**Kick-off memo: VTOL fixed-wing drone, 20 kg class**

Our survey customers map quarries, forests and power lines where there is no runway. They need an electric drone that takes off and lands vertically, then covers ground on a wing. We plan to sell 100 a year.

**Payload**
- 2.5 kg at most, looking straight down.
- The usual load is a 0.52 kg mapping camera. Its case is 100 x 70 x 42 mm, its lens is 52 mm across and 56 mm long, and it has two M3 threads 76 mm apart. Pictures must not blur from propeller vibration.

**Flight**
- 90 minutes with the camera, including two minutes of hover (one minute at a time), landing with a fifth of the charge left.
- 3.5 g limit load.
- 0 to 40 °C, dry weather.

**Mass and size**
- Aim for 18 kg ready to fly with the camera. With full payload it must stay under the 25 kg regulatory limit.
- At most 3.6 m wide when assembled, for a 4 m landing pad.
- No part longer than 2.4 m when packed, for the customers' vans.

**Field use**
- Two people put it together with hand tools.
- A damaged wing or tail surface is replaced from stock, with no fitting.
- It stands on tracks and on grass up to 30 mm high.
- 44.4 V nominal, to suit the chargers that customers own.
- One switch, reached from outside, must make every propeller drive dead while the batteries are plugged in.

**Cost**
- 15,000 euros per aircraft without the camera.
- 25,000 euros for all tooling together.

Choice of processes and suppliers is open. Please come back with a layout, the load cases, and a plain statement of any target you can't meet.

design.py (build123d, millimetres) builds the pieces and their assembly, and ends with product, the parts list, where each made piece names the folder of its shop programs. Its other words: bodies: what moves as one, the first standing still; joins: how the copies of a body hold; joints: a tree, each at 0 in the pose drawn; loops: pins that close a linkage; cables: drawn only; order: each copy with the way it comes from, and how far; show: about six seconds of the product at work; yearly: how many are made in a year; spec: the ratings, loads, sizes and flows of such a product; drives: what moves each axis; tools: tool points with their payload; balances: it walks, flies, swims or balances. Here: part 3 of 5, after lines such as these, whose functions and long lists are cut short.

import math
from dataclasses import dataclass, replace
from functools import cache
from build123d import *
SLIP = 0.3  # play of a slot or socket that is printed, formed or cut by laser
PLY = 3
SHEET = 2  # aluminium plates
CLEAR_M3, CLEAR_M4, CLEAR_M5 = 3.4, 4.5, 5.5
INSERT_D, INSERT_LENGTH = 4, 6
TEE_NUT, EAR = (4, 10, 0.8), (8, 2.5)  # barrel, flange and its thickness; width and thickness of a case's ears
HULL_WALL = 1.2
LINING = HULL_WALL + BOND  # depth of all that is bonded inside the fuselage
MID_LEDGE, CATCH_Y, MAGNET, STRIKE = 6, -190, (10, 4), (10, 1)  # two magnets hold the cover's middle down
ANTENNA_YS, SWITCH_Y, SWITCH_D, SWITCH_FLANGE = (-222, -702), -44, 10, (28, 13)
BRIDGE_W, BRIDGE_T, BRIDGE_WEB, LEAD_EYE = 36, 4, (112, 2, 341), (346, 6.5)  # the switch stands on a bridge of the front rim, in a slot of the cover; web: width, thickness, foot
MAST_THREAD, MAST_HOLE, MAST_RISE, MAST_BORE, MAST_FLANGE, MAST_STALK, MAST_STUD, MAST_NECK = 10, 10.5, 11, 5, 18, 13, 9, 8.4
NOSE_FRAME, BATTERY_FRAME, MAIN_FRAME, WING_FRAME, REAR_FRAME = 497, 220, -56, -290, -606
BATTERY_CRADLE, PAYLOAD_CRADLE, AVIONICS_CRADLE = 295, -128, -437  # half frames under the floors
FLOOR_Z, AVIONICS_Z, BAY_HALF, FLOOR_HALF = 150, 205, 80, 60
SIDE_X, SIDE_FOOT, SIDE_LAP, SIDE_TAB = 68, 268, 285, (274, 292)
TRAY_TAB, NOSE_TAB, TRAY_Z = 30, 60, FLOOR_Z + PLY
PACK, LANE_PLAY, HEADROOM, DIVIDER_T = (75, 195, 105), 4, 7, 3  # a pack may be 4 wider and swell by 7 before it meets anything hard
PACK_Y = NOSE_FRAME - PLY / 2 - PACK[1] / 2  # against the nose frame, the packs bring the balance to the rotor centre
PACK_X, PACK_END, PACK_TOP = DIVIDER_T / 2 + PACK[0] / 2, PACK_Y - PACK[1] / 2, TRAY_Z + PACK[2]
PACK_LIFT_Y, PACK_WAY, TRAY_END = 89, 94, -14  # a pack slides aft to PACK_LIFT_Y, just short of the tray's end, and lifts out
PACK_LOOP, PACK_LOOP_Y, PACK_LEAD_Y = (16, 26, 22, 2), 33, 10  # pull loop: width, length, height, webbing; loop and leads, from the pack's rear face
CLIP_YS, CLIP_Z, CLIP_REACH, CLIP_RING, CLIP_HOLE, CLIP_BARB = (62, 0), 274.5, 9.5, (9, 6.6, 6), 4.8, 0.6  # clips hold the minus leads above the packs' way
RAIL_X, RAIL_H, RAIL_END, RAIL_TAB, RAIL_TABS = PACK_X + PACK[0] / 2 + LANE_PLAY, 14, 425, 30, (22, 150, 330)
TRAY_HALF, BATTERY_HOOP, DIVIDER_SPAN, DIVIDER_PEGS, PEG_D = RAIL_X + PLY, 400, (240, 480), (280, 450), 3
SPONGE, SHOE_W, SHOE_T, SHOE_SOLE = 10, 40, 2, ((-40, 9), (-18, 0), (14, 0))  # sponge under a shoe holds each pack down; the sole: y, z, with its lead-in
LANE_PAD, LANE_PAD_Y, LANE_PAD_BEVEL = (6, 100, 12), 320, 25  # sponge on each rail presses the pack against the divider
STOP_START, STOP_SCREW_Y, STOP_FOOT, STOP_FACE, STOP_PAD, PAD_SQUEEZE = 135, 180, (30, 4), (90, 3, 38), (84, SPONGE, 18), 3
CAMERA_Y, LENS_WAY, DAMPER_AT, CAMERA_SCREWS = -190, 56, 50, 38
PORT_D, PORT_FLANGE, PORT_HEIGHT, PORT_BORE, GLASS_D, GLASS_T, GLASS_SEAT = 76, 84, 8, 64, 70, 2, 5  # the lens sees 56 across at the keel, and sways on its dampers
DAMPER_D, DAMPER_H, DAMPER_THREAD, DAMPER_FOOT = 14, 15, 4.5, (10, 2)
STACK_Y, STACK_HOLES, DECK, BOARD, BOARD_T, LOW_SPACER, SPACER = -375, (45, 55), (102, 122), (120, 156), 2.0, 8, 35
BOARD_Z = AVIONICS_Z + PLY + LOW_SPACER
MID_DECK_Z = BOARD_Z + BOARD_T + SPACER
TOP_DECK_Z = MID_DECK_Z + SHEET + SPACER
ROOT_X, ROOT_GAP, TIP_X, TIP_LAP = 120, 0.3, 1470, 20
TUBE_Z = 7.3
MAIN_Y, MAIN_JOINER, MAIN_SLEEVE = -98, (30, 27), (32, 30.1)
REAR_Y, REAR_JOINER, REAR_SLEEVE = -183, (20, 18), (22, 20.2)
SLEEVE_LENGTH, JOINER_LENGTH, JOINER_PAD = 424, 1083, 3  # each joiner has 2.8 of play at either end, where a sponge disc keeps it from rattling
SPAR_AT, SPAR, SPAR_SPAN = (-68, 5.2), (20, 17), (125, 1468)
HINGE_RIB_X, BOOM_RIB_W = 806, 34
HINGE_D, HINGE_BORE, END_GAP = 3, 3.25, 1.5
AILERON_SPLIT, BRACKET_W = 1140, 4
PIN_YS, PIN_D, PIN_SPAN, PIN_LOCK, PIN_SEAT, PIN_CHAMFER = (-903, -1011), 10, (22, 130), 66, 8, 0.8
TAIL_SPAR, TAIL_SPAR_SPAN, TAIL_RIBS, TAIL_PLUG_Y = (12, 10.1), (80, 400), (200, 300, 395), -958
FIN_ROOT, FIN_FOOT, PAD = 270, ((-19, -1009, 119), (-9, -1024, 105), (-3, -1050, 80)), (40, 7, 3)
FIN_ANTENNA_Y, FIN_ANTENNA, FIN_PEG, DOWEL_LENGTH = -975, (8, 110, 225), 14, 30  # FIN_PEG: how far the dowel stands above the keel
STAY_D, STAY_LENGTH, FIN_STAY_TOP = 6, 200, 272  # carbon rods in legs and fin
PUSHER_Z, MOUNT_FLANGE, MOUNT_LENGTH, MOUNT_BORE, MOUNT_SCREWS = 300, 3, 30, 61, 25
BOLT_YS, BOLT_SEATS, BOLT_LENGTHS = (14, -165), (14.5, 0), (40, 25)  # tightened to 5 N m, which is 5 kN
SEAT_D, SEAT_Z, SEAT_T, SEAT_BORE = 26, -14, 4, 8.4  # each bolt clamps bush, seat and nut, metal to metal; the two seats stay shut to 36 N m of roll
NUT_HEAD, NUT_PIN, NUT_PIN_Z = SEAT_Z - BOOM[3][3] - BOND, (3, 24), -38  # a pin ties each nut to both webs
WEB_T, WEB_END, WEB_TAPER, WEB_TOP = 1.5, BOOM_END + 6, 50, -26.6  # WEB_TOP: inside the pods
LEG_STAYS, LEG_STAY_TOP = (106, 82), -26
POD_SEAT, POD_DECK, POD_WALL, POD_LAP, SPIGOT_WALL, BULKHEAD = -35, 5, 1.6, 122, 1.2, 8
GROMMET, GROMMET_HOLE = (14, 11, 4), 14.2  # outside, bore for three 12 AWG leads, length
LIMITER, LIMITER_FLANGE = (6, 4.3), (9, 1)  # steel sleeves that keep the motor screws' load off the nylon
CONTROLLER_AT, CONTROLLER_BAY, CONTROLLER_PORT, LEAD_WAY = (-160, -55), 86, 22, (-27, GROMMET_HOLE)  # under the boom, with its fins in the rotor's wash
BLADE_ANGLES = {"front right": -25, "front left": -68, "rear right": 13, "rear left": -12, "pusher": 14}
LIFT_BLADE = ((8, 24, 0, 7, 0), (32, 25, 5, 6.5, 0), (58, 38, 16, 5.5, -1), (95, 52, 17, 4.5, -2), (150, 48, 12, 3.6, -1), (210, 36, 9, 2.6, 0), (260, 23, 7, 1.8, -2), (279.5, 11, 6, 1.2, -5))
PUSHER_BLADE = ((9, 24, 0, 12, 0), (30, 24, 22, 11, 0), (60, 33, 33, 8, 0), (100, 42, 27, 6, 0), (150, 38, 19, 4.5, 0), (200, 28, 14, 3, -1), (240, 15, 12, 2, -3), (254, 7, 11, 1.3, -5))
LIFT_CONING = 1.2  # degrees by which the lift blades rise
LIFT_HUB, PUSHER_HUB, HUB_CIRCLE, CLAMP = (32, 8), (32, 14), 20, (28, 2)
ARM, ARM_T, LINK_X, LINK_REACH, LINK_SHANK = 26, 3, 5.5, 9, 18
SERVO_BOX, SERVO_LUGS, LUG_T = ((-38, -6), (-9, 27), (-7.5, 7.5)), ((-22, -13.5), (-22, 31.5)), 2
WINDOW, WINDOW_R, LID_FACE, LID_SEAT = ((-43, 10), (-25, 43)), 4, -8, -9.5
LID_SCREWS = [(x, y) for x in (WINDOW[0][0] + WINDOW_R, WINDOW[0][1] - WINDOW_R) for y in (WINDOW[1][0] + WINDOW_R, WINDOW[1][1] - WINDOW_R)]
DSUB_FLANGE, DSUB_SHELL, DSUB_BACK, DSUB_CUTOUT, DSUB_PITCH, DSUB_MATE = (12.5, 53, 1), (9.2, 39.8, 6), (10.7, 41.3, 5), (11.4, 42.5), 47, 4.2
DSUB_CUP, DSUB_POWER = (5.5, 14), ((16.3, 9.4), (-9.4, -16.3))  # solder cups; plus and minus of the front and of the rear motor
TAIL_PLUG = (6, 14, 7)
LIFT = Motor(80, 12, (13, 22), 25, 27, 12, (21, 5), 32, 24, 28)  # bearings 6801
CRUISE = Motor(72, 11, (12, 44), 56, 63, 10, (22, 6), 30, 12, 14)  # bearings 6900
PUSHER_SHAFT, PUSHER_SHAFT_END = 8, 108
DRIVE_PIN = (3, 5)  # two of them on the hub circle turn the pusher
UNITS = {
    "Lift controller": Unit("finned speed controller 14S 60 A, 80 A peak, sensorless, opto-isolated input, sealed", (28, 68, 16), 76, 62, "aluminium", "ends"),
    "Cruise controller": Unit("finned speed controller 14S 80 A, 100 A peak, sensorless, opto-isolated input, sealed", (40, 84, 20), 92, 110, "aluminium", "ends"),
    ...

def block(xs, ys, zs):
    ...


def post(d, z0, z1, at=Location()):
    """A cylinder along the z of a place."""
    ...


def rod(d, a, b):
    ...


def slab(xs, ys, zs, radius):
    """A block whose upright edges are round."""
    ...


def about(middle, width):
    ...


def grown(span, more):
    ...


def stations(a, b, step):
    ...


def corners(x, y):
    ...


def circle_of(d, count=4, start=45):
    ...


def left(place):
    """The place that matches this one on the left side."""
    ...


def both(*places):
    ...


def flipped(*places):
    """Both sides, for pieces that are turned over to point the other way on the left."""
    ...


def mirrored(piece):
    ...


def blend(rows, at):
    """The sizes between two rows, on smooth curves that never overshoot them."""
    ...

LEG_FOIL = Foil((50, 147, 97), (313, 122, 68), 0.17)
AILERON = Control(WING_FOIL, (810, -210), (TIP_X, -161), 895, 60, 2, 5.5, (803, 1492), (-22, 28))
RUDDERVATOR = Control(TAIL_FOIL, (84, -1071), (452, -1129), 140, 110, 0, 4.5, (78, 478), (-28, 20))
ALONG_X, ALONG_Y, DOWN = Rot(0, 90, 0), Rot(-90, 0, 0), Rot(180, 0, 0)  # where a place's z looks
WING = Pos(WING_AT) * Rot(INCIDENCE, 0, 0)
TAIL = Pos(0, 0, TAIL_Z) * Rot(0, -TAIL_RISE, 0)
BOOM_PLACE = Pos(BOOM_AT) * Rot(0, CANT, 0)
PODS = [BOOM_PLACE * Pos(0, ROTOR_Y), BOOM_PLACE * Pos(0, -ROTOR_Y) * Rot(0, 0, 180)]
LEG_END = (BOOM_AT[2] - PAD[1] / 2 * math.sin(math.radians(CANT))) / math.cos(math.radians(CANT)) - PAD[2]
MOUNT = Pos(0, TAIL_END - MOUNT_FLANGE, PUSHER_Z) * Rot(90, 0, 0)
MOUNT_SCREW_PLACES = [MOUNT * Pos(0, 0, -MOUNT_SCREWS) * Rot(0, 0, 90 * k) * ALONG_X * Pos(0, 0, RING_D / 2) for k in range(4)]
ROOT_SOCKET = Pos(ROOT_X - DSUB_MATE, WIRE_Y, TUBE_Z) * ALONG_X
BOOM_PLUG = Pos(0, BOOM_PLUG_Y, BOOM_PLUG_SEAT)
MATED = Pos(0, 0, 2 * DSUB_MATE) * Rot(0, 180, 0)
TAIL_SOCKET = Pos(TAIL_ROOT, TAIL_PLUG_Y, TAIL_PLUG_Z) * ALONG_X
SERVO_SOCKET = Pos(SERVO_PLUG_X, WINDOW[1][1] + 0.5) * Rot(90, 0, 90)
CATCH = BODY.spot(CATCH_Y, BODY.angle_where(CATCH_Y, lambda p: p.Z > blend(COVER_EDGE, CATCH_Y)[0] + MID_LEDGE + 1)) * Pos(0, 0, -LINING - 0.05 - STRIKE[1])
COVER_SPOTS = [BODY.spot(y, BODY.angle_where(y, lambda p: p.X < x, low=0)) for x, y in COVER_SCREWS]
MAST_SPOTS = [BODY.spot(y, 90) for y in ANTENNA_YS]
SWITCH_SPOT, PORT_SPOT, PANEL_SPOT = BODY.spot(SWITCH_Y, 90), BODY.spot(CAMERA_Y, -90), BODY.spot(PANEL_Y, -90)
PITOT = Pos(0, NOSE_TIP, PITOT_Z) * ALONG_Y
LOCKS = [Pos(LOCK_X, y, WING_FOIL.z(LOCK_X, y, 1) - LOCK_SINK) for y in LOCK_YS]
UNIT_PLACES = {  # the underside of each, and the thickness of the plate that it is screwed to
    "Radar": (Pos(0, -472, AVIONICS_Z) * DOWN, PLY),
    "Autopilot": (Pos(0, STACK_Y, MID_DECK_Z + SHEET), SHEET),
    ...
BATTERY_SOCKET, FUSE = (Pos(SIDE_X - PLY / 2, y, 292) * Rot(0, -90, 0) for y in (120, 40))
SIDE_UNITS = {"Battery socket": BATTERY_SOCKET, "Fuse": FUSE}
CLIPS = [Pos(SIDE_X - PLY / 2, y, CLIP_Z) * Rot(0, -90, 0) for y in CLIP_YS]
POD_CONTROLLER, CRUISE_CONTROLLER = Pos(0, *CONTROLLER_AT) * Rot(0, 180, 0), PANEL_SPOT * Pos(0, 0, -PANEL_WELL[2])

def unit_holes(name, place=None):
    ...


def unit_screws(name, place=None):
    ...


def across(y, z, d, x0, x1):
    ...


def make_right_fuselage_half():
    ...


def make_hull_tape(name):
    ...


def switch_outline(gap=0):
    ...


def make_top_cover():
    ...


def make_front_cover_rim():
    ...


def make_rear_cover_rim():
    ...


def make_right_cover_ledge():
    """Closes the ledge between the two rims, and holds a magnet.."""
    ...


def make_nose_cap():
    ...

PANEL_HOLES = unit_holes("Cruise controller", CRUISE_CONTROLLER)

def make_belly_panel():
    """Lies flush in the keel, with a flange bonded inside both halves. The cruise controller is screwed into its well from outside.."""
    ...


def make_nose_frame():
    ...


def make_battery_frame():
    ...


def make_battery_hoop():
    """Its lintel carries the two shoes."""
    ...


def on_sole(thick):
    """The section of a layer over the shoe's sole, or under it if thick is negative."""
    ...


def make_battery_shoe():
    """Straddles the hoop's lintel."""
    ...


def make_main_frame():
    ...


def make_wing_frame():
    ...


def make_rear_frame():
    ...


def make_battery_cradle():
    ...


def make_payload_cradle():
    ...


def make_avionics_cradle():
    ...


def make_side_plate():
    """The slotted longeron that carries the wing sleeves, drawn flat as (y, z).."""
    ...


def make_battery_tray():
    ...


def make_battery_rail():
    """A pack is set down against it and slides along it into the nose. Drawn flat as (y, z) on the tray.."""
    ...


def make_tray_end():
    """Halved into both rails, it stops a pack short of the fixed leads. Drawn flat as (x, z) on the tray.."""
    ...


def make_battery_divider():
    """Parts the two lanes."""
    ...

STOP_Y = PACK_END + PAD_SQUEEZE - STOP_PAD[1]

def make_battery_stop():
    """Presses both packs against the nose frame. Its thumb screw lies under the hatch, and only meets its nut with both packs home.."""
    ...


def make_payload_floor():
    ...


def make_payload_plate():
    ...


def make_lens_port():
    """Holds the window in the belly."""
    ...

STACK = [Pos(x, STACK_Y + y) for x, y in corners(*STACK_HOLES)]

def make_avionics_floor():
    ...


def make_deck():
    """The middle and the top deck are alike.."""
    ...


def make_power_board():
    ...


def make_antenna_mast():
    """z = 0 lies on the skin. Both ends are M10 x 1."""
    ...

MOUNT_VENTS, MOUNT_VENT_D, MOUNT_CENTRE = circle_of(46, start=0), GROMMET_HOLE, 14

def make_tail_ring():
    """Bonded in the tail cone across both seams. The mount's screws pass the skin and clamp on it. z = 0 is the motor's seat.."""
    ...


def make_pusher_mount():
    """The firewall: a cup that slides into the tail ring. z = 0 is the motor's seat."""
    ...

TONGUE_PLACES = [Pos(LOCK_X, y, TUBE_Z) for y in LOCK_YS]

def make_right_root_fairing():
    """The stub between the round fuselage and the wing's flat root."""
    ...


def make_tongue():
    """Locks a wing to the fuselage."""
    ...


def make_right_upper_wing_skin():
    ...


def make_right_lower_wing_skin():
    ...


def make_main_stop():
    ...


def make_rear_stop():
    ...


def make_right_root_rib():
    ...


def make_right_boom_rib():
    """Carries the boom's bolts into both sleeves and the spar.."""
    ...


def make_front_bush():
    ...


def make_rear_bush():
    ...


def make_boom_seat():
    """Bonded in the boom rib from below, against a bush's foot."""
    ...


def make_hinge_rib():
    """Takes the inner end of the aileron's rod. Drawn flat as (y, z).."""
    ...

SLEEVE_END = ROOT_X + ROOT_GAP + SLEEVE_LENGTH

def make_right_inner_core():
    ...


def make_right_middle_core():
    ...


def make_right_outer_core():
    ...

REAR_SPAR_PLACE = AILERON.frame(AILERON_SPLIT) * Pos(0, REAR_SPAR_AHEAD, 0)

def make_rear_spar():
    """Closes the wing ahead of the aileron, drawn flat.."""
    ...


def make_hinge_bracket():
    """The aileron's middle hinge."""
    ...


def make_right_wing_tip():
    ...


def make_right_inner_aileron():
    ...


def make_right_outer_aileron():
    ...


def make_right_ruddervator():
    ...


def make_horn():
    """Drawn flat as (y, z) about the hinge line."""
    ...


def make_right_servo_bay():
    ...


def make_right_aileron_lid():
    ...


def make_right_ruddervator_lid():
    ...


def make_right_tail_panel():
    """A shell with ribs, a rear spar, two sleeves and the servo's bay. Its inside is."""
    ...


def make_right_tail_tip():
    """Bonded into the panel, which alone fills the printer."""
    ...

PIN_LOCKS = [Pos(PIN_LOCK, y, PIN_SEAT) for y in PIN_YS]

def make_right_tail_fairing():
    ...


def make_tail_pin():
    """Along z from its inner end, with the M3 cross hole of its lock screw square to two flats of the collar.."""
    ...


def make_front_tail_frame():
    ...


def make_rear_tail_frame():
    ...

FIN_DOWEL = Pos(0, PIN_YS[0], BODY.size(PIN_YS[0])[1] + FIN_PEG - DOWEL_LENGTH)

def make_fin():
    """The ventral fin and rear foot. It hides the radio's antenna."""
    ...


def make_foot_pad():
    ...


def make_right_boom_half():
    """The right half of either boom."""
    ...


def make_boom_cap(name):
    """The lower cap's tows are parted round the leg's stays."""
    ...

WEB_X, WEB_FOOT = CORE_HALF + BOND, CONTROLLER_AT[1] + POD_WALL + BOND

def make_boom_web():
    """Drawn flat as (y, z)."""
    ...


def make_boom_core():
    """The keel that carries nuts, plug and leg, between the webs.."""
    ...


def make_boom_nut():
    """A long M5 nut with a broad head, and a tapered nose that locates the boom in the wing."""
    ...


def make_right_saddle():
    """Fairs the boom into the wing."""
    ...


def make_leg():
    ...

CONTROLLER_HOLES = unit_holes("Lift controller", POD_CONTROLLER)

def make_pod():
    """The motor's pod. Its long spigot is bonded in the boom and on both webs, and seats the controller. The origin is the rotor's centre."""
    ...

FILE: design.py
def make_motor_plate():
    """Spreads the motor's load and heat over the pod."""
    with BuildPart() as plate:
        with BuildSketch():
            Circle(LIFT.d / 2 - 1)
            Circle(LIFT.shaft / 2 + 2, mode=Mode.SUBTRACT)
            with Locations(circle_of(LIFT.circle)):
                Circle(CLEAR_M4 / 2, mode=Mode.SUBTRACT)
            with Locations(circle_of(2 * LEAD_WAY[0], start=0)):
                Circle(LEAD_WAY[1] / 2, mode=Mode.SUBTRACT)
        extrude(amount=SHEET)
    return plate.part


# ---------------------------------------------------------------- the left side

def make_left_fuselage_half():
    return mirrored(make_right_fuselage_half())


def make_left_cover_ledge():
    return mirrored(make_right_cover_ledge())


def make_left_inner_core():
    return mirrored(make_right_inner_core())


def make_left_middle_core():
    return mirrored(make_right_middle_core())


def make_left_outer_core():
    return mirrored(make_right_outer_core())


def make_left_root_fairing():
    return mirrored(make_right_root_fairing())


def make_left_upper_wing_skin():
    return mirrored(make_right_upper_wing_skin())


def make_left_lower_wing_skin():
    return mirrored(make_right_lower_wing_skin())


def make_left_root_rib():
    return mirrored(make_right_root_rib())


def make_left_boom_rib():
    return mirrored(make_right_boom_rib())


def make_left_wing_tip():
    return mirrored(make_right_wing_tip())


def make_left_inner_aileron():
    return mirrored(make_right_inner_aileron())


def make_left_outer_aileron():
    return mirrored(make_right_outer_aileron())


def make_left_servo_bay():
    return mirrored(make_right_servo_bay())


def make_left_aileron_lid():
    return mirrored(make_right_aileron_lid())


def make_left_tail_panel():
    return mirrored(make_right_tail_panel())


def make_left_tail_tip():
    return mirrored(make_right_tail_tip())


def make_left_ruddervator():
    return mirrored(make_right_ruddervator())


def make_left_ruddervator_lid():
    return mirrored(make_right_ruddervator_lid())


def make_left_tail_fairing():
    return mirrored(make_right_tail_fairing())


def make_left_boom_half():
    return mirrored(make_right_boom_half())


def make_left_saddle():
    return mirrored(make_right_saddle())


# ---------------------------------------------------------------- bought parts

ON_BASE, UNDER_BASE = (Align.CENTER, Align.CENTER, Align.MIN), (Align.CENTER, Align.CENTER, Align.MAX)


def make_screw(d, length, head="button"):
    """ISO 7380 button head, ISO 4762 cap head, or a pan-head tapping screw."""
    across_head, height = {"button": (1.9 * d, 0.55 * d), "cap": ({2.5: 4.5, 3: 5.5, 4: 7, 5: 8.5}[d] if head == "cap" else 0, d), "pan": (4.2, 1.8)}[head]
    r = across_head / 2
    with BuildPart() as screw:
        with BuildSketch(Plane.XZ):
            with BuildLine():
                Polyline((0.8 * d / 2 + 0.3, height), (0, height), (0, -length), (0.38 * d, -length), (d / 2, 0.12 * d - length), (d / 2, 0), (r, 0), (r, height * (0.9 if head == "cap" else 0.2)))
                if head == "cap":
                    Polyline((r, 0.9 * height), (r - 0.1 * d, height), (0.8 * d / 2 + 0.3, height))
                else:
                    SagittaArc((r, 0.2 * height), (0.8 * d / 2 + 0.3, height), -0.1 * height)
            make_face()
        revolve(axis=Axis.Z)
        with BuildSketch(Plane.XY.offset(height)):
            RegularPolygon(0.36 * d, 6)
        extrude(amount=-0.6 * height, mode=Mode.SUBTRACT)
    return screw.part


def make_tube(outside, inside, length):
    """Along z from 0."""
    with BuildPart() as tube:
        with BuildSketch():
            Circle(outside / 2)
            if inside:
                Circle(inside / 2, mode=Mode.SUBTRACT)
        extrude(amount=length)
    return tube.part


def make_insert():
    with BuildPart() as insert:
        Cylinder(INSERT_D / 2, INSERT_LENGTH, align=UNDER_BASE)
        Hole(1.5)
    return insert.part


def make_flanged_sleeve(outside, inside, length, flange, thick):
    """The shank rises from z = 0, and the flange lies under it."""
    with BuildPart() as sleeve:
        Cylinder(outside / 2, length, align=ON_BASE)
        Cylinder(flange / 2, thick, align=UNDER_BASE)
        Hole(inside / 2)
    return sleeve.part


def make_nut(d, flats, height, collar=0):
    with BuildPart() as nut:
        with BuildSketch():
            RegularPolygon(flats / 2, 6, major_radius=False)
        extrude(amount=height)
        Cone(flats / 2, flats / 2 + 2 * height, 1.15 * height, align=ON_BASE, mode=Mode.INTERSECT)
        if collar:
            with Locations((0, 0, height)):
                Cone(flats / 2 - 0.4, flats / 2 - 1.3, collar, align=ON_BASE)
        Hole(d / 2)
    return nut.part


def make_spacer(length, stud=0):
    with BuildPart() as spacer:
        with BuildSketch():
            RegularPolygon(2.75, 6, major_radius=False)
        extrude(amount=length)
        add(post(3, length - 8, length), mode=Mode.SUBTRACT)
        if stud:
            add(post(3, -stud, 0))
    return spacer.part


def make_damper():
    """A hollow ball of soft silicone between a hexagon foot with a stud and a tapped top; its hollow is not drawn."""
    with BuildPart() as damper:
        with BuildSketch():
            RegularPolygon(DAMPER_FOOT[0] / 2, 6, major_radius=False)
        extrude(amount=DAMPER_FOOT[1])
        add([post(3, -DAMPER_THREAD, 0), post(8, 0, DAMPER_H)])
        with Locations((0, 0, DAMPER_H / 2)):
            Sphere(DAMPER_D / 2)
        add(post(3, DAMPER_H - DAMPER_THREAD, DAMPER_H), mode=Mode.SUBTRACT)
    return damper.part


def make_dowel(d, length):
    with BuildPart() as dowel:
        Cylinder(d / 2, length, align=ON_BASE)
        chamfer(dowel.edges().filter_by(GeomType.CIRCLE), d / 10)
    return dowel.part


def make_lead_clip():
    """A ring on a stalk; its split peg snaps through the plate with a barb."""
    outside, bore, width = CLIP_RING
    ends, peg = [(0, y, CLIP_REACH) for y in about(0, width)], (CLIP_HOLE - SLIP) / 2
    with BuildPart() as clip:
        with BuildSketch(Plane.XZ):
            Polygon((0, 1), (4, 1), (4, 0), (peg, 0), (peg, -PLY), (peg + CLIP_BARB, -PLY), (peg - 1, -PLY - 3), (0, -PLY - 3), align=None)
        revolve(axis=Axis.Z)
        add([block(about(0, 3), about(0, width - 1), (1, CLIP_REACH)), rod(outside, *ends)])
        add([rod(bore, *ends), block(about(0, 1.6), about(0, 8), (-PLY - 3, 0))], mode=Mode.SUBTRACT)
    return clip.part


def make_shoe_pad():
    with BuildPart() as pad:
        with BuildSketch(Plane.YZ):
            Polygon(*on_sole(-SPONGE)[::-1], align=None)
        extrude(amount=SHOE_W / 2, both=True)
    return pad.part


def make_lane_pad():
    """x = 0 is the side that is stuck to the right rail."""
    thick, length, height = LANE_PAD
    with BuildPart() as pad:
        with BuildSketch():
            Polygon((0, 0), (0, length), (-thick, length), (-thick, LANE_PAD_BEVEL), (-0.5, 0), align=None)
        extrude(amount=height / 2, both=True)
    return pad.part


def make_thumb_screw():
    """DIN 464 M3 x 8."""
    with BuildPart() as screw:
        add([post(3, -8, 0), post(6, 0, 5), post(12, 5, 7.5)])
    return screw.part


def make_stop_pad():
    with BuildPart() as pad:
        Box(*STOP_PAD, align=(Align.CENTER, Align.MIN, Align.MAX))
    return pad.part


def make_unit(name):
    """A cased board with a socket in each end; controllers have fins. One with ears at its ends has its sockets in its back, and fins from end to end."""
    unit = UNITS[name]
    width, length, height = unit.size
    at_ends = unit.ears == "ends"
    with BuildPart() as case:
        with BuildSketch():
            RectangleRounded(width, length, 2)
        extrude(amount=height)
        chamfer(case.edges().group_by(Axis.Z)[-1], 0.8)
        if "controller" in name:
            with Locations((0, 0, height)), GridLocations(4, 0, int(width // 4) - 1, 1):
                Box(*((2.6, length + 2, 14) if at_ends else (2, length - 10, 6)), mode=Mode.SUBTRACT)
        if unit.ears:
            with BuildSketch():
                SlotCenterToCenter(unit.pitch, EAR[0], rotation=90 * at_ends)
            extrude(amount=EAR[1])
        if at_ends:
            with Locations([(0, y, 0) for y in about(0, 2 * CONTROLLER_PORT)]):
                Box(15, 8, 3, mode=Mode.SUBTRACT)
        else:
            with Locations([(0, y, 0.55 * height) for y in about(0, length)]):
                Box(0.6 * width, 3, 0.45 * height, mode=Mode.SUBTRACT)
        add([post(CLEAR_M3 if unit.ears else 3, 0, 5, hole) for hole in unit_holes(name, Pos())], mode=Mode.SUBTRACT)
    return case.part

def make_battery_plug():
    width, length, height = UNITS["Battery socket"].size
    with BuildPart() as plug:
        add(slab(about(0, width - 2), (length / 2, length / 2 + 20), (1, height), 2))
        add(block(about(0, 0.6 * width), (length / 2 - 1.5, length / 2 + 1), about(0.55 * height, 0.45 * height)))
    return plug.part


def make_battery():
    """A loop of webbing at its rear end draws it out."""
    width, length, height, thick = PACK_LOOP
    with BuildPart() as pack:
        Box(*PACK, align=ON_BASE)
        fillet(pack.edges(), 4)
        with BuildSketch(Plane.YZ):
            with Locations((PACK_LOOP_Y - PACK[1] / 2, PACK[2] + height / 2 - thick)):
                RectangleRounded(length, height, 8)
                RectangleRounded(length - 2 * thick, height - 2 * thick, 8 - thick, mode=Mode.SUBTRACT)
        extrude(amount=width / 2, both=True)
    return pack.part


def make_camera():
    """It stands on the underside of its case and looks down."""
    with BuildPart() as camera:
        add(slab(about(0, 100), about(0, 70), (0, 42), 6))
        add([post(LENS_WAY - 4, -22, 0), post(LENS_WAY - 8, -56, -22)])
        add([post(36, -56, -53), *(post(3, 0, 5, Pos(x, 0)) for x in about(0, 2 * CAMERA_SCREWS))], mode=Mode.SUBTRACT)
    return camera.part


def make_antenna():
    with BuildPart() as antenna:
        with BuildSketch(Plane.XZ):
            with BuildLine():
                Polyline((27, 9), (27, 7), (22, 3), (10, 0), (MAST_THREAD / 2, 0), (MAST_THREAD / 2, MAST_STUD + 1), (0, MAST_STUD + 1), (0, 16))
                Spline((0, 16), (19, 14), (27, 9), tangents=((1, 0), (0.5, -1)))
            make_face()
        revolve(axis=Axis.Z)
    return antenna.part


def make_pitot():
    with BuildPart() as pitot:
        with BuildSketch(Plane.XZ):
            Polygon((1, -24), (3, -24), (3, -18), (MAST_THREAD / 2, -18), (MAST_THREAD / 2, 0), (8, 0), (7, 6), (4, 18), (3, 20), (3, 100), (1.5, 105), (1, 105), align=None)
        revolve(axis=Axis.Z)
    return pitot.part


def make_arming_switch():
    with BuildPart() as switch:
        extrude(switch_outline(), 2.5)
        chamfer(switch.edges().group_by(Axis.Z)[-1], 1)
        add([post(SWITCH_D, -14, 0), post(7, 2, 3.5)])
    return switch.part


def make_dsub(plug):
    """The shell's 10 degree flanks key it. Four power cups stand behind; the five signal cups between them are not drawn."""
    width, length, height = DSUB_SHELL
    thick = DSUB_FLANGE[2]
    with BuildPart() as connector:
        add(slab(about(0, DSUB_FLANGE[0]), about(0, DSUB_FLANGE[1]), (0, thick), 1.5))
        add(slab(about(0, DSUB_BACK[0]), about(0, DSUB_BACK[1]), (-DSUB_BACK[2], 0), 2.5))
        add([post(DSUB_CUP[0], -DSUB_CUP[1], -1, Pos(0, y)) for pair in DSUB_POWER for y in pair])
        for less, mode in ((0, Mode.ADD), (0.8, Mode.SUBTRACT)) if plug else ((1.3, Mode.ADD),):
            with BuildSketch(Plane.XY.offset(thick)) as shell:
                Trapezoid(length + 0.8 - 1.2 * less, width - less, 80, rotation=90 if plug else -90)
                fillet(shell.vertices(), 3 - less / 2)
            extrude(amount=height, mode=mode)
        with Locations([(0, y, thick) for y in about(0, DSUB_PITCH)]):
            Hole(1.5, 2)
    return connector.part


def make_small_connector(plug):
    """z = 0 is the mating face; the body lies below."""
    width, length, height = TAIL_PLUG
    with BuildPart() as connector:
        Box(width, length, height, align=UNDER_BASE)
        if plug:
            Box(width - 3.2, length - 3.2, 4, align=ON_BASE)
        else:
            Box(width - 2.8, length - 2.8, 4.5, align=UNDER_BASE, mode=Mode.SUBTRACT)
    return connector.part


def make_servo_case():
    with BuildPart() as case:
        add(block(*SERVO_BOX))
        fillet(case.edges().filter_by(Axis.X), 1.5)
        add([slab(about(x, 10), about(y - math.copysign(1, y), 9), about(0, LUG_T), 2) for x, y in SERVO_LUGS])
        add([post(2.4, -2, 2, Pos(at)) for at in SERVO_LUGS], mode=Mode.SUBTRACT)
        add([across(0, 0, 6.06, -18, 0), across(0, 0, 11.06, -15.05, -9.95)], mode=Mode.SUBTRACT)
    return case.part


def make_servo_output():
    """The output gear and its 25-tooth spline, both drawn without teeth."""
    with BuildPart() as output:
        add([across(0, 0, 6, -17.5, 0), across(0, 0, 11, -15, -10)])
        add(across(0, 0, 3, -7, 0), mode=Mode.SUBTRACT)
    return output.part


def make_servo_arm():
    with BuildPart() as arm:
        with BuildSketch(Plane.YZ):
            Polygon((4.5, 0), (-4.5, 0), (-3.2, -ARM), (3.2, -ARM), align=None)
            Circle(5)
            with Locations((0, -ARM)):
                Circle(3.5)
                Circle(1.25, mode=Mode.SUBTRACT)
        extrude(amount=ARM_T / 2, both=True)
        add(across(0, 0, 10, -5, 0))
        add([across(0, 0, 6, -5, 0), across(0, 0, 3.2, 0, 2)], mode=Mode.SUBTRACT)
    return arm.part


def make_link_ball():
    with BuildPart() as ball:
        Sphere(3.2, rotation=(0, 90, 0))
        add(across(0, 0, 4.2, ARM_T / 2 - LINK_X, 3))
        add([across(0, 0, 2.6, -6, 6), block((3, 6), (-4, 4), (-4, 4))], mode=Mode.SUBTRACT)
    return ball.part


def make_link_end():
    """The socket of a ball link; its shank points along y."""
    with BuildPart() as end:
        add([across(0, 0, 9.5, -1.7, 1.7), rod(5, (0, 4.2, 0), (0, LINK_SHANK, 0))])
        Sphere(3.23, rotation=(0, 90, 0), mode=Mode.SUBTRACT)
        add(rod(3, (0, LINK_REACH - 2, 0), (0, LINK_SHANK, 0)), mode=Mode.SUBTRACT)
    return end.part


def bearing_heights(motor):
    return 2, motor.ring[1] - motor.bearing[1] - 1


def make_motor_base(motor):
    """The foot, with its skirt, four M4 holes, cooling holes and the bearing tube."""
    outside, width = motor.bearing
    low, high = bearing_heights(motor)
    with BuildPart() as base:
        with BuildSketch(Plane.XZ):
            Polygon((outside / 2, 0), (motor.d / 2 - 2, 0), (motor.d / 2, 2), (motor.d / 2, motor.base), (motor.d / 2 - 1, motor.base), (motor.d / 2 - 1, 2.5),
                    (motor.circle / 2 + 4, 2.5), (motor.circle / 2 + 4, 8), (outside / 2 + 2, 8), (outside / 2 + 2, high + width), (outside / 2, high + width), (outside / 2, high),
                    (outside / 2 - 1, high), (outside / 2 - 1, low + width), (outside / 2, low + width), align=None)
        revolve(axis=Axis.Z)
        add([post(4, 0, 7, place) for place in circle_of(motor.circle)], mode=Mode.SUBTRACT)
        add([post(11, 0, 3, place) for place in circle_of(motor.d * 0.68, 8, 0)], mode=Mode.SUBTRACT)
    return base.part


def make_motor_stator(motor):
    """The laminated star with a coil on each tooth."""
    z0, z1 = grown(motor.ring, -1)
    bore, tip = motor.bearing[0] / 2 + 2, motor.d / 2 - 4.5
    root = tip - 11
    with BuildPart() as stator:
        with BuildSketch(Plane.XY.offset(z0)):
            Circle(root)
            Circle(bore, mode=Mode.SUBTRACT)
            with PolarLocations((root + tip) / 2 - 1, motor.slots):
                Rectangle(tip - root + 1, 1.7 * math.pi * root / motor.slots)
        extrude(amount=z1 - z0)
    return stator.part


def make_motor_ring(motor):
    """The steel ring with its magnets."""
    back = motor.d / 2 - 1.5
    with BuildPart() as ring:
        with BuildSketch(Plane.XY.offset(motor.ring[0])):
            Circle(motor.d / 2)
            Circle(back, mode=Mode.SUBTRACT)
            with PolarLocations(back - 1.1, motor.poles):
                Rectangle(2.4, 1.4 * math.pi * back / motor.poles)
        extrude(amount=motor.ring[1] - motor.ring[0])
    return ring.part


DRIVE_PINS = circle_of(HUB_CIRCLE, 2, 90)


def make_motor_bell(motor):
    """The vented end bell with the shaft, which a collar keeps in the bearings."""
    top, shaft, rim = motor.ring[1], motor.shaft / 2 - 0.02, motor.d / 2
    low, high = bearing_heights(motor)
    pilot, end = (2, motor.seat + 4) if motor is LIFT else (PUSHER_SHAFT / 2, PUSHER_SHAFT_END)
    with BuildPart() as bell:
        with BuildSketch(Plane.XZ):
            Polygon((0, 0.5), (shaft + 1.3, 0.5), (shaft + 1.3, low - 0.05), (shaft, low - 0.05), (shaft, top - 0.95), (shaft + 1.3, top - 0.95), (shaft + 1.3, top),
                    (15, top), (15, motor.cap - 2), (rim - 9, motor.cap - 2), (rim - 2.5, top + 0.5), (rim - 2.5, top), (rim, top), (rim, (2 * top + motor.cap) / 3), (rim - 7, motor.cap),
                    (15, motor.cap), (15, motor.seat), (pilot, motor.seat), (pilot, end - 0.6), (pilot - 0.6, end), (0, end), align=None)
        revolve(axis=Axis.Z)
        with BuildSketch(Plane.XY.offset(top + 0.6)):
            with PolarLocations(rim / 2 + 5.5, 6):
                Trapezoid(rim * 0.62, rim - 24, 62, rotation=90)
        extrude(amount=motor.cap - top, mode=Mode.SUBTRACT)
        if motor is LIFT:
            add([post(3, top + 0.4, motor.seat, place) for place in circle_of(HUB_CIRCLE)], mode=Mode.SUBTRACT)
        else:
            add([place * Pos(0, 0, motor.seat - 1) * make_dowel(DRIVE_PIN[0], DRIVE_PIN[1] + 1) for place in DRIVE_PINS])
    return bell.part


def make_propeller(rows, hub, hand, coning=0):
    """Two blades along x, the hub on z = 0. hand 1: it draws toward +z when it turns anticlockwise, seen from there."""
    # The blades have cambered sections; they are drawn as ellipses
    sections = []
    for radius in stations(rows[0][0], rows[-1][0], 17):
        chord, pitch, thick, lead = blend(rows, radius)
        ellipse = Face(Wire([Edge.make_ellipse(chord / 2, thick / 2)]))
        sections.append(Pos(radius, lead, hub[1] / 2 + radius * math.tan(math.radians(coning))) * Rot(pitch, 0, 0) * Plane.YZ.location * ellipse)
    with BuildPart() as propeller:
        blade = loft(sections)
        add(Rot(0, 0, 180) * blade)
        Cylinder(hub[0] / 2, hub[1], align=ON_BASE)
        Hole(2.05 if hub is LIFT_HUB else PUSHER_SHAFT / 2 + 0.05)
        if hub is LIFT_HUB:
            with Locations(circle_of(HUB_CIRCLE)):
                Hole(1.6)
        else:
            add([post(DRIVE_PIN[0] + 0.1, hub[1] - DRIVE_PIN[1] - 1, hub[1], place) for place in DRIVE_PINS], mode=Mode.SUBTRACT)
        if hand < 0:
            mirror(about=Plane.XZ, mode=Mode.REPLACE)
    return propeller.part


def make_propeller_clamp():
    with BuildPart() as clamp:
        with BuildSketch():
            Circle(CLAMP[0] / 2)
            Circle(3, mode=Mode.SUBTRACT)
            with Locations(circle_of(HUB_CIRCLE)):
                Circle(CLEAR_M3 / 2, mode=Mode.SUBTRACT)
        extrude(amount=CLAMP[1])
    return clamp.part


# ---------------------------------------------------------------- places of the copies: right side first, then left

def on(parent, places):
    return [parent * place for place in places]


UPRIGHT, SIDEWAYS = Rot(90, 0, 0), Plane.YZ.location  # stand up what is drawn flat as (x, z) or (y, z)
LEFT_WING, LEFT_TAIL, LEFT_BOOM = left(WING), left(TAIL), left(BOOM_PLACE)
ALL_PODS = both(*PODS)
ROTORS = ("front right", "rear right", "front left", "rear left")
HANDS = (1, -1, -1, 1)  # 1 turns anticlockwise, seen from above
LIFT_BASES = [pod * Pos(0, 0, POD_SEAT + SHEET) for pod in ALL_PODS]
LIFT_ROTORS = [base * Rot(0, 0, BLADE_ANGLES[name]) for base, name in zip(LIFT_BASES, ROTORS)]
MOTOR_WELLS = [pod * well * Pos(0, 0, POD_SEAT - POD_DECK) for pod in ALL_PODS for well in circle_of(LIFT.circle)]
SIDE_HOLES = both(*(hole for name, place in SIDE_UNITS.items() for hole in unit_holes(name, place)))
STOP_SCREW = Pos(0, STOP_SCREW_Y, TRAY_Z)
DAMPERS = [Pos(x, CAMERA_Y + y, FLOOR_Z + PLY) for x, y in corners(DAMPER_AT, DAMPER_AT)]
TEE_NUT_PLACES = [hole * Pos(0, 0, -PLY) for hole in (*SIDE_HOLES, *unit_holes("Servo regulator"), *unit_holes("Airspeed sensor"), *DAMPERS, STOP_SCREW)]
GROMMET_PLACES = [*(base * Pos(0, LEAD_WAY[0]) for base in LIFT_BASES), MOUNT * Pos(MOUNT_VENTS[0].position)]
PUSHER = MOUNT * Rot(0, 0, -BLADE_ANGLES["pusher"])
PUSHER_PROPELLER = PUSHER * Pos(0, 0, CRUISE.seat + PUSHER_HUB[1]) * DOWN  # its front face lies on the motor, so it draws toward the nose
CONTROLS = {"right aileron": (WING, AILERON), "right ruddervator": (TAIL, RUDDERVATOR), "left aileron": (WING, AILERON), "left ruddervator": (TAIL, RUDDERVATOR)}
SERVOS, HORNS = [WING * AILERON.servo, TAIL * RUDDERVATOR.servo], [WING * AILERON.horn, TAIL * RUDDERVATOR.horn]
BALL = Pos(LINK_X, 0, -ARM)
ARM_ENDS, HORN_ENDS = [servo * BALL for servo in SERVOS], [horn * BALL for horn in HORNS]
LINK_ENDS = [place * Rot(0, 0, 180) for place in both(*ARM_ENDS)] + both(*HORN_ENDS)
PACKS = [Pos(side * PACK_X, PACK_Y, TRAY_Z) for side in (1, -1)]
SHOES = both(Pos(PACK_X, BATTERY_HOOP, PACK_TOP + HEADROOM))
BOOM_SEATS = both(*(BOOM_PLACE * Pos(0, y, SEAT_Z) for y in BOLT_YS))
PAYLOAD = Pos(0, CAMERA_Y, FLOOR_Z + PLY + DAMPER_H)
SERVO_SOCKETS = [servo * SERVO_SOCKET for servo in SERVOS]
ROOT_DSUBS = [WING * ROOT_SOCKET, BOOM_PLACE * BOOM_PLUG * MATED]
DSUB_SOCKETS, DSUB_PLUGS = both(*ROOT_DSUBS), both(*(place * MATED for place in ROOT_DSUBS))


if __name__ == "__main__":
    button_m3x6, button_m3x8, tapping = make_screw(3, 6), make_screw(3, 8), make_screw(2.2, 6.5, "pan")
    cap_m4x8, cap_m4x14, cap_m25x10 = make_screw(4, 8, "cap"), make_screw(4, 14, "cap"), make_screw(2.5, 10, "cap")
    insert, stay, pad, thin_nut = make_insert(), make_tube(STAY_D, 0, STAY_LENGTH), make_foot_pad(), make_nut(MAST_THREAD, 16, 5)
    propellers = {hand: make_propeller(LIFT_BLADE, LIFT_HUB, hand, LIFT_CONING) for hand in (1, -1)}

    def at(places, piece):
        return [place * piece for place in places]

    assembly = Compound(children=[
        make_right_fuselage_half(),  # Right fuselage half-1
        make_left_fuselage_half(),  # Left fuselage half-1
        make_top_cover(),  # Top cover-1
        make_front_cover_rim(),  # Front cover rim-1
        make_rear_cover_rim(),  # Rear cover rim-1
        make_right_cover_ledge(),  # Right cover ledge-1
        make_left_cover_ledge(),  # Left cover ledge-1
        *at(both(CATCH * Pos(0, 0, -MAGNET[1])), make_tube(MAGNET[0], 0, MAGNET[1])),  # Cover magnet
        *at(both(CATCH), make_tube(STRIKE[0], 0, STRIKE[1])),  # Cover strike
        make_hull_tape("Front keel tape"),  # Front keel tape-1
        make_hull_tape("Middle keel tape"),  # Middle keel tape-1
        make_hull_tape("Rear keel tape"),  # Rear keel tape-1
        make_hull_tape("Cone keel tape"),  # Cone keel tape-1
        make_hull_tape("Front spine tape"),  # Front spine tape-1
        make_hull_tape("Rear spine tape"),  # Rear spine tape-1
        make_hull_tape("Cone spine tape"),  # Cone spine tape-1
        *at([spot * Pos(0, 0, -LINING - 0.2) for spot in both(*COVER_SPOTS)], insert),  # Cover insert
        *at(both(*COVER_SPOTS), button_m3x8),  # Cover screw
        make_nose_cap(),  # Nose cap-1
        PITOT * make_pitot(),  # Pitot tube-1
        PITOT * Pos(0, 0, -10) * DOWN * thin_nut,  # Pitot nut-1
        Pos(0, NOSE_FRAME) * UPRIGHT * make_nose_frame(),  # Nose frame-1
        Pos(0, BATTERY_FRAME) * UPRIGHT * make_battery_frame(),  # Battery frame-1
        Pos(0, MAIN_FRAME) * UPRIGHT * make_main_frame(),  # Main frame-1
        Pos(0, WING_FRAME) * UPRIGHT * make_wing_frame(),  # Wing frame-1
        Pos(0, REAR_FRAME) * UPRIGHT * make_rear_frame(),  # Rear frame-1
        Pos(0, BATTERY_CRADLE) * UPRIGHT * make_battery_cradle(),  # Battery cradle-1
        Pos(0, PAYLOAD_CRADLE) * UPRIGHT * make_payload_cradle(),  # Payload cradle-1
        Pos(0, AVIONICS_CRADLE) * UPRIGHT * make_avionics_cradle(),  # Avionics cradle-1
        *at([Pos(x, 0) * SIDEWAYS for x in (SIDE_X, -SIDE_X)], make_side_plate()),  # Side plate
        Pos(0, 0, FLOOR_Z) * make_battery_tray(),  # Battery tray-1
        *at(PACKS, make_battery()),  # Battery
        Pos(0, BATTERY_HOOP) * UPRIGHT * make_battery_hoop(),  # Battery hoop-1
        *at(SHOES, make_battery_shoe()),  # Battery shoe
        *at(SHOES, make_shoe_pad()),  # Shoe pad
        Pos(0, TRAY_END, TRAY_Z) * UPRIGHT * make_tray_end(),  # Tray end-1
        *at([Pos(side * (RAIL_X + PLY / 2), 0, TRAY_Z) * SIDEWAYS for side in (1, -1)], make_battery_rail()),  # Battery rail
        *at([Pos(side * RAIL_X, LANE_PAD_Y, TRAY_Z + RAIL_H / 2) * Rot(0, 90 - 90 * side, 0) for side in (1, -1)], make_lane_pad()),  # Lane pad
        Pos(0, 0, TRAY_Z) * make_battery_divider(),  # Battery divider-1
        Pos(0, 0, TRAY_Z) * make_battery_stop(),  # Battery stop-1
        Pos(0, STOP_Y, TRAY_Z + STOP_FACE[2] - 1) * make_stop_pad(),  # Stop pad-1
        STOP_SCREW * Pos(0, 0, STOP_FOOT[1]) * make_thumb_screw(),  # Thumb screw-1
        *at(both(BATTERY_SOCKET), make_unit("Battery socket")),  # Battery socket
        *at(both(BATTERY_SOCKET), make_battery_plug()),  # Battery plug
        *at(both(FUSE), make_unit("Fuse")),  # Fuse
        *at(both(*CLIPS), make_lead_clip()),  # Lead clip
        *at([hole * Pos(0, 0, EAR[1]) for hole in SIDE_HOLES], button_m3x6),  # Socket screw
        *at(TEE_NUT_PLACES, make_flanged_sleeve(TEE_NUT[0], 3, PLY - 0.2, *TEE_NUT[1:])),  # Tee nut
        Pos(0, 0, FLOOR_Z) * make_payload_floor(),  # Payload floor-1
        *at(DAMPERS, make_damper()),  # Damper
        *at([place * Pos(0, 0, DAMPER_H + SHEET) for place in DAMPERS], button_m3x6),  # Damper screw
        PAYLOAD * make_payload_plate(),  # Payload plate-1
        PAYLOAD * Pos(0, 0, SHEET) * make_camera(),  # Camera-1
        *at([PAYLOAD * Pos(x, 0) * DOWN for x in about(0, 2 * CAMERA_SCREWS)], button_m3x6),  # Camera screw
        make_lens_port(),  # Lens port-1
        PORT_SPOT * Pos(0, 0, -GLASS_SEAT - GLASS_T) * make_tube(GLASS_D, 0, GLASS_T),  # Window-1
        Pos(0, 0, AVIONICS_Z) * make_avionics_floor(),  # Avionics floor-1
        *at(on(Pos(0, 0, AVIONICS_Z + PLY), STACK), make_spacer(LOW_SPACER)),  # Low spacer
        *at(on(Pos(0, 0, BOARD_Z + BOARD_T), STACK) + on(Pos(0, 0, MID_DECK_Z + SHEET), STACK), make_spacer(SPACER, 6)),  # Spacer
        *at([Pos(0, 0, AVIONICS_Z) * place * DOWN for place in STACK] + on(Pos(0, 0, TOP_DECK_Z + SHEET), STACK), button_m3x6),  # Stack screw
        Pos(0, STACK_Y, BOARD_Z) * make_power_board(),  # Power board-1
        *at([Pos(0, STACK_Y, z) for z in (MID_DECK_Z, TOP_DECK_Z)], make_deck()),  # Deck
        make_belly_panel(),  # Belly panel-1
        *at(PANEL_HOLES, insert),  # Panel insert
        CRUISE_CONTROLLER * make_unit("Cruise controller"),  # Cruise controller-1
        *at(unit_screws("Cruise controller", CRUISE_CONTROLLER), button_m3x8),  # Belly screw
        UNIT_PLACES["Radar"][0] * make_unit("Radar"),  # Radar-1
        UNIT_PLACES["Autopilot"][0] * make_unit("Autopilot"),  # Autopilot-1
        UNIT_PLACES["Satellite receiver"][0] * make_unit("Satellite receiver"),  # Satellite receiver-1
        UNIT_PLACES["Radio"][0] * make_unit("Radio"),  # Radio-1
        UNIT_PLACES["Compass"][0] * make_unit("Compass"),  # Compass-1
        UNIT_PLACES["Airspeed sensor"][0] * make_unit("Airspeed sensor"),  # Airspeed sensor-1
        UNIT_PLACES["Servo regulator"][0] * make_unit("Servo regulator"),  # Servo regulator-1
        *at([place for name in UNIT_PLACES for place in unit_screws(name)], button_m3x6),  # Avionics screw
        *at(MAST_SPOTS, make_antenna_mast()),  # Antenna mast
        *at([*(spot * Pos(0, 0, -HULL_WALL - 0.15) * DOWN for spot in MAST_SPOTS), SWITCH_SPOT * Pos(0, 0, -BRIDGE_T) * DOWN], thin_nut),  # Panel nut
        *at([spot * Pos(0, 0, MAST_RISE) for spot in MAST_SPOTS], make_antenna()),  # Satellite antenna
        SWITCH_SPOT * make_arming_switch(),  # Arming switch-1

        WING * make_right_root_fairing(),  # Right root fairing-1
        LEFT_WING * make_left_root_fairing(),  # Left root fairing-1
        *at(flipped(*on(WING, TONGUE_PLACES)), make_tongue()),  # Tongue
        WING * Pos(0.1 - ROOT_X, MAIN_Y, TUBE_Z) * ALONG_X * make_tube(*MAIN_SLEEVE, 2 * ROOT_X - 0.2),  # Main centre sleeve-1
        WING * Pos(0.1 - ROOT_X, REAR_Y, TUBE_Z) * ALONG_X * make_tube(*REAR_SLEEVE, 2 * ROOT_X - 0.2),  # Rear centre sleeve-1
        WING * Pos(-JOINER_LENGTH / 2, MAIN_Y, TUBE_Z) * ALONG_X * make_tube(*MAIN_JOINER, JOINER_LENGTH),  # Main joiner-1
        WING * Pos(-JOINER_LENGTH / 2, REAR_Y, TUBE_Z) * ALONG_X * make_tube(*REAR_JOINER, JOINER_LENGTH),  # Rear joiner-1
        *at(DSUB_SOCKETS, make_dsub(False)),  # Wing socket
        *at(DSUB_PLUGS, make_dsub(True)),  # Wing plug
        *at([place * Pos(0, y, DSUB_FLANGE[2]) for place in DSUB_SOCKETS + DSUB_PLUGS for y in about(0, DSUB_PITCH)], tapping),  # Connector screw
        WING * make_right_upper_wing_skin(),  # Right upper wing skin-1
        WING * make_right_lower_wing_skin(),  # Right lower wing skin-1
        LEFT_WING * make_left_upper_wing_skin(),  # Left upper wing skin-1
        LEFT_WING * make_left_lower_wing_skin(),  # Left lower wing skin-1
        WING * make_right_root_rib(),  # Right root rib-1
        LEFT_WING * make_left_root_rib(),  # Left root rib-1
        WING * make_right_boom_rib(),  # Right boom rib-1
        LEFT_WING * make_left_boom_rib(),  # Left boom rib-1
        WING * make_right_wing_tip(),  # Right wing tip-1
        LEFT_WING * make_left_wing_tip(),  # Left wing tip-1
        *at([WING * Pos(x, 0) * SIDEWAYS for x in (HINGE_RIB_X, -HINGE_RIB_X)], make_hinge_rib()),  # Hinge rib
        WING * make_right_inner_core(),  # Right inner core-1
        WING * make_right_middle_core(),  # Right middle core-1
        WING * make_right_outer_core(),  # Right outer core-1
        LEFT_WING * make_left_inner_core(),  # Left inner core-1
        LEFT_WING * make_left_middle_core(),  # Left middle core-1
        LEFT_WING * make_left_outer_core(),  # Left outer core-1
        *at(both(WING * Pos(ROOT_X + ROOT_GAP, MAIN_Y, TUBE_Z) * ALONG_X), make_tube(*MAIN_SLEEVE, SLEEVE_LENGTH)),  # Main sleeve
        *at(both(WING * Pos(ROOT_X + ROOT_GAP, REAR_Y, TUBE_Z) * ALONG_X), make_tube(*REAR_SLEEVE, SLEEVE_LENGTH)),  # Rear sleeve
        *at(both(WING * Pos(SLEEVE_END, MAIN_Y, TUBE_Z) * ALONG_X), make_main_stop()),  # Main stop
        *at(both(WING * Pos(SLEEVE_END, REAR_Y, TUBE_Z) * ALONG_X), make_rear_stop()),  # Rear stop
        *at(both(WING * Pos(SLEEVE_END - JOINER_PAD, MAIN_Y, TUBE_Z) * ALONG_X), make_tube(MAIN_JOINER[0], 0, JOINER_PAD)),  # Main joiner pad
        *at(both(WING * Pos(SLEEVE_END - JOINER_PAD, REAR_Y, TUBE_Z) * ALONG_X), make_tube(REAR_JOINER[0], 0, JOINER_PAD)),  # Rear joiner pad
        *at(both(WING * Pos(SPAR_SPAN[0], *SPAR_AT) * ALONG_X), make_tube(*SPAR, SPAR_SPAN[1] - SPAR_SPAN[0])),  # Wing spar
        *at(flipped(WING * REAR_SPAR_PLACE * UPRIGHT), make_rear_spar()),  # Rear spar
        *at(both(WING * AILERON.frame(AILERON_SPLIT)), make_hinge_bracket()),  # Hinge bracket
        *at(both(*on(WING, LOCKS)), make_screw(4, 20)),  # Wing lock screw
        *at(both(BOOM_PLACE * Pos(0, BOLT_YS[0], BOLT_SEATS[0])), make_front_bush()),  # Front bush
        *at(both(BOOM_PLACE * Pos(0, BOLT_YS[1], BOLT_SEATS[1])), make_rear_bush()),  # Rear bush
        *at(BOOM_SEATS, make_boom_seat()),  # Boom seat
        *at(both(BOOM_PLACE * Pos(0, BOLT_YS[0], BOLT_SEATS[0])), make_screw(5, BOLT_LENGTHS[0], "cap")),  # Front boom bolt
        *at(both(BOOM_PLACE * Pos(0, BOLT_YS[1], BOLT_SEATS[1])), make_screw(5, BOLT_LENGTHS[1], "cap")),  # Rear boom bolt
        WING * make_right_inner_aileron(),  # Right inner aileron-1
        WING * make_right_outer_aileron(),  # Right outer aileron-1
        LEFT_WING * make_left_inner_aileron(),  # Left inner aileron-1
        LEFT_WING * make_left_outer_aileron(),  # Left outer aileron-1
        *at(both(WING * AILERON.frame(AILERON.rod[0]) * ALONG_X), make_tube(HINGE_D, 0, AILERON.rod[1] - AILERON.rod[0])),  # Aileron hinge rod
        WING * make_right_servo_bay(),  # Right servo bay-1
        LEFT_WING * make_left_servo_bay(),  # Left servo bay-1
        WING * make_right_aileron_lid(),  # Right aileron lid-1
        LEFT_WING * make_left_aileron_lid(),  # Left aileron lid-1

        TAIL * make_right_tail_panel(),  # Right tail panel-1
        LEFT_TAIL * make_left_tail_panel(),  # Left tail panel-1
        TAIL * make_right_tail_tip(),  # Right tail tip-1
        LEFT_TAIL * make_left_tail_tip(),  # Left tail tip-1
        TAIL * make_right_ruddervator(),  # Right ruddervator-1
        LEFT_TAIL * make_left_ruddervator(),  # Left ruddervator-1
        TAIL * make_right_ruddervator_lid(),  # Right ruddervator lid-1
        LEFT_TAIL * make_left_ruddervator_lid(),  # Left ruddervator lid-1
        TAIL * make_right_tail_fairing(),  # Right tail fairing-1
        LEFT_TAIL * make_left_tail_fairing(),  # Left tail fairing-1
        *at(both(TAIL * RUDDERVATOR.frame(RUDDERVATOR.rod[0]) * ALONG_X), make_tube(HINGE_D, 0, RUDDERVATOR.rod[1] - RUDDERVATOR.rod[0])),  # Tail hinge rod
        *at(both(*(TAIL * Pos(PIN_SPAN[0], y) * SIDEWAYS for y in PIN_YS)), make_tail_pin()),  # Tail pin
        *at(both(TAIL * Pos(TAIL_SPAR_SPAN[0], PIN_YS[1]) * ALONG_X), make_tube(*TAIL_SPAR, TAIL_SPAR_SPAN[1] - TAIL_SPAR_SPAN[0])),  # Tail spar
        *at(both(*on(TAIL, PIN_LOCKS)), make_screw(3, 12)),  # Tail lock screw
        *at(both(TAIL * TAIL_SOCKET), make_small_connector(False)),  # Tail socket
        *at(both(TAIL * TAIL_SOCKET * Pos(0, 0, ROOT_GAP) * Rot(0, 180, 0)), make_small_connector(True)),  # Tail plug
        make_front_tail_frame(),  # Front tail frame-1

        make_rear_tail_frame(),  # Rear tail frame-1
        make_fin(),  # Fin-1
        FIN_DOWEL * make_tube(STAY_D, 0, DOWEL_LENGTH),  # Fin dowel-1
        Pos(0, FIN_ANTENNA_Y, FIN_ANTENNA[1]) * make_tube(FIN_ANTENNA[0], 0, FIN_ANTENNA[2] - FIN_ANTENNA[1]),  # Radio antenna-1
        *at([*both(*(BOOM_PLACE * Pos(0, y, LEG_STAY_TOP) * DOWN for y in LEG_STAYS)), Pos(0, PIN_YS[1], FIN_STAY_TOP) * DOWN], stay),  # Stay
        *at([*both(BOOM_PLACE * Pos(0, LEG_FOIL.tip[1] - 26, -LEG_END) * DOWN), Pos(0, FIN_FOOT[-1][1] - 30)], pad),  # Foot pad

        *at(flipped(*SERVOS), make_servo_case()),  # Servo
        *at(flipped(*SERVOS), make_servo_output()),  # Servo output
        *at(both(*SERVO_SOCKETS), make_small_connector(False)),  # Servo socket
        *at(both(*(place * Rot(0, 180, 0) for place in SERVO_SOCKETS)), make_small_connector(True)),  # Servo plug
        *at([*SERVOS, *(left(place) * Rot(0, 0, 180) for place in SERVOS)], make_servo_arm()),  # Servo arm
        *at(both(*(place * Pos(ARM_T / 2, 0) * ALONG_X for place in SERVOS)), button_m3x6),  # Arm screw
        *at(both(*(place * Pos(*lug, -LUG_T / 2) * DOWN for place in SERVOS for lug in SERVO_LUGS)), tapping),  # Servo screw
        *at(both(*(place * Pos(*corner, LID_SEAT) * DOWN for place in SERVOS for corner in LID_SCREWS)), tapping),  # Lid screw
        *at([place * SIDEWAYS for place in both(*HORNS)], make_horn()),  # Horn
        *at(flipped(*ARM_ENDS) + flipped(*HORN_ENDS), make_link_ball()),  # Link ball
        *at(LINK_ENDS, make_link_end()),  # Link end
        *at([place * Pos(0, LINK_SHANK) * ALONG_Y for place in LINK_ENDS], make_nut(3, 5.5, 1.5)),  # Link nut
        *at([place * Pos(3, 0) * ALONG_X for place in flipped(*ARM_ENDS) + flipped(*HORN_ENDS)], cap_m25x10),  # Link screw
        *at(both(HORN_ENDS[0] * Pos(0, LINK_REACH) * ALONG_Y), make_tube(3, 0, AILERON.link - 2 * LINK_REACH)),  # Aileron pushrod
        *at(both(HORN_ENDS[1] * Pos(0, LINK_REACH) * ALONG_Y), make_tube(3, 0, RUDDERVATOR.link - 2 * LINK_REACH)),  # Tail pushrod

        *at(both(BOOM_PLACE), make_right_boom_half()),  # Right boom half
        *at(both(BOOM_PLACE), make_left_boom_half()),  # Left boom half
        *at(both(BOOM_PLACE), make_boom_core()),  # Boom core
        *at([boom * Pos(x, 0) * SIDEWAYS for boom in both(BOOM_PLACE) for x in (WEB_X, -WEB_X - WEB_T)], make_boom_web()),  # Boom web
        *at(both(BOOM_PLACE), make_boom_cap("Lower boom cap")),  # Lower boom cap
        *at(both(BOOM_PLACE), make_boom_cap("Front boom cap")),  # Front boom cap
        *at(both(BOOM_PLACE), make_boom_cap("Rear boom cap")),  # Rear boom cap
        *at(BOOM_SEATS, make_boom_nut()),  # Boom nut
        *at([seat * Pos(-NUT_PIN[1] / 2, 0, NUT_PIN_Z - SEAT_Z) * ALONG_X for seat in BOOM_SEATS], make_dowel(*NUT_PIN)),  # Nut pin
        BOOM_PLACE * make_right_saddle(),  # Right saddle-1
        LEFT_BOOM * make_left_saddle(),  # Left saddle-1
        *at(both(BOOM_PLACE), make_leg()),  # Leg
        *at(ALL_PODS, make_pod()),  # Pod
        *at([pod * hole for pod in ALL_PODS for hole in CONTROLLER_HOLES], insert),  # Pod insert
        *at([pod * POD_CONTROLLER for pod in ALL_PODS], make_unit("Lift controller")),  # Lift controller
        *at([pod * place for pod in ALL_PODS for place in unit_screws("Lift controller", POD_CONTROLLER)], button_m3x8),  # Controller screw
        *at([pod * Pos(0, 0, POD_SEAT) for pod in ALL_PODS], make_motor_plate()),  # Motor plate
        *at(MOTOR_WELLS, make_flanged_sleeve(*LIMITER, POD_DECK, *LIMITER_FLANGE)),  # Motor sleeve
        *at([well * Pos(0, 0, -LIMITER_FLANGE[1]) * DOWN for well in MOTOR_WELLS], cap_m4x14),  # Lift motor screw
        *at(LIFT_BASES, make_motor_base(LIFT)),  # Lift motor base
        *at(LIFT_BASES, make_motor_stator(LIFT)),  # Lift motor stator
        *at([base * Pos(0, 0, z) for base in LIFT_BASES for z in bearing_heights(LIFT)], make_tube(LIFT.bearing[0], LIFT.shaft, LIFT.bearing[1])),  # Lift motor bearing
        *at(LIFT_ROTORS, make_motor_ring(LIFT)),  # Lift motor ring
        *at(LIFT_ROTORS, make_motor_bell(LIFT)),  # Lift motor bell
        *at([rotor * Pos(0, 0, LIFT.seat) for rotor, hand in zip(LIFT_ROTORS, HANDS) if hand > 0], propellers[1]),  # Anticlockwise propeller
        *at([rotor * Pos(0, 0, LIFT.seat) for rotor, hand in zip(LIFT_ROTORS, HANDS) if hand < 0], propellers[-1]),  # Clockwise propeller
        *at([rotor * Pos(0, 0, LIFT.seat + LIFT_HUB[1]) for rotor in LIFT_ROTORS], make_propeller_clamp()),  # Propeller clamp
        *at([rotor * place * Pos(0, 0, LIFT.seat + LIFT_HUB[1] + CLAMP[1]) for rotor in LIFT_ROTORS for place in circle_of(HUB_CIRCLE)], make_screw(3, 14)),  # Propeller screw

        MOUNT * make_tail_ring(),  # Tail ring-1
        MOUNT * make_pusher_mount(),  # Pusher mount-1
        *at([place * Pos(0, 0, -GROMMET[2]) for place in GROMMET_PLACES], make_tube(*GROMMET)),  # Grommet
        *at(MOUNT_SCREW_PLACES, button_m3x6),  # Mount screw
        *at([MOUNT * place * Pos(0, 0, -MOUNT_FLANGE) * DOWN for place in circle_of(CRUISE.circle)], cap_m4x8),  # Cruise motor screw
        MOUNT * make_motor_base(CRUISE),  # Cruise motor base-1
        MOUNT * make_motor_stator(CRUISE),  # Cruise motor stator-1
        *at([MOUNT * Pos(0, 0, z) for z in bearing_heights(CRUISE)], make_tube(CRUISE.bearing[0], CRUISE.shaft, CRUISE.bearing[1])),  # Cruise motor bearing
        PUSHER * make_motor_ring(CRUISE),  # Cruise motor ring-1
        PUSHER * make_motor_bell(CRUISE),  # Cruise motor bell-1
        PUSHER_PROPELLER * make_propeller(PUSHER_BLADE, PUSHER_HUB, 1),  # Pusher propeller-1
        PUSHER * Pos(0, 0, CRUISE.seat + PUSHER_HUB[1]) * make_tube(24, 8.4, 2),  # Pusher washer-1
        PUSHER * Pos(0, 0, CRUISE.seat + PUSHER_HUB[1] + 2) * make_nut(PUSHER_SHAFT, 13, 6.8, 2.4),  # Pusher nut-1
    ])
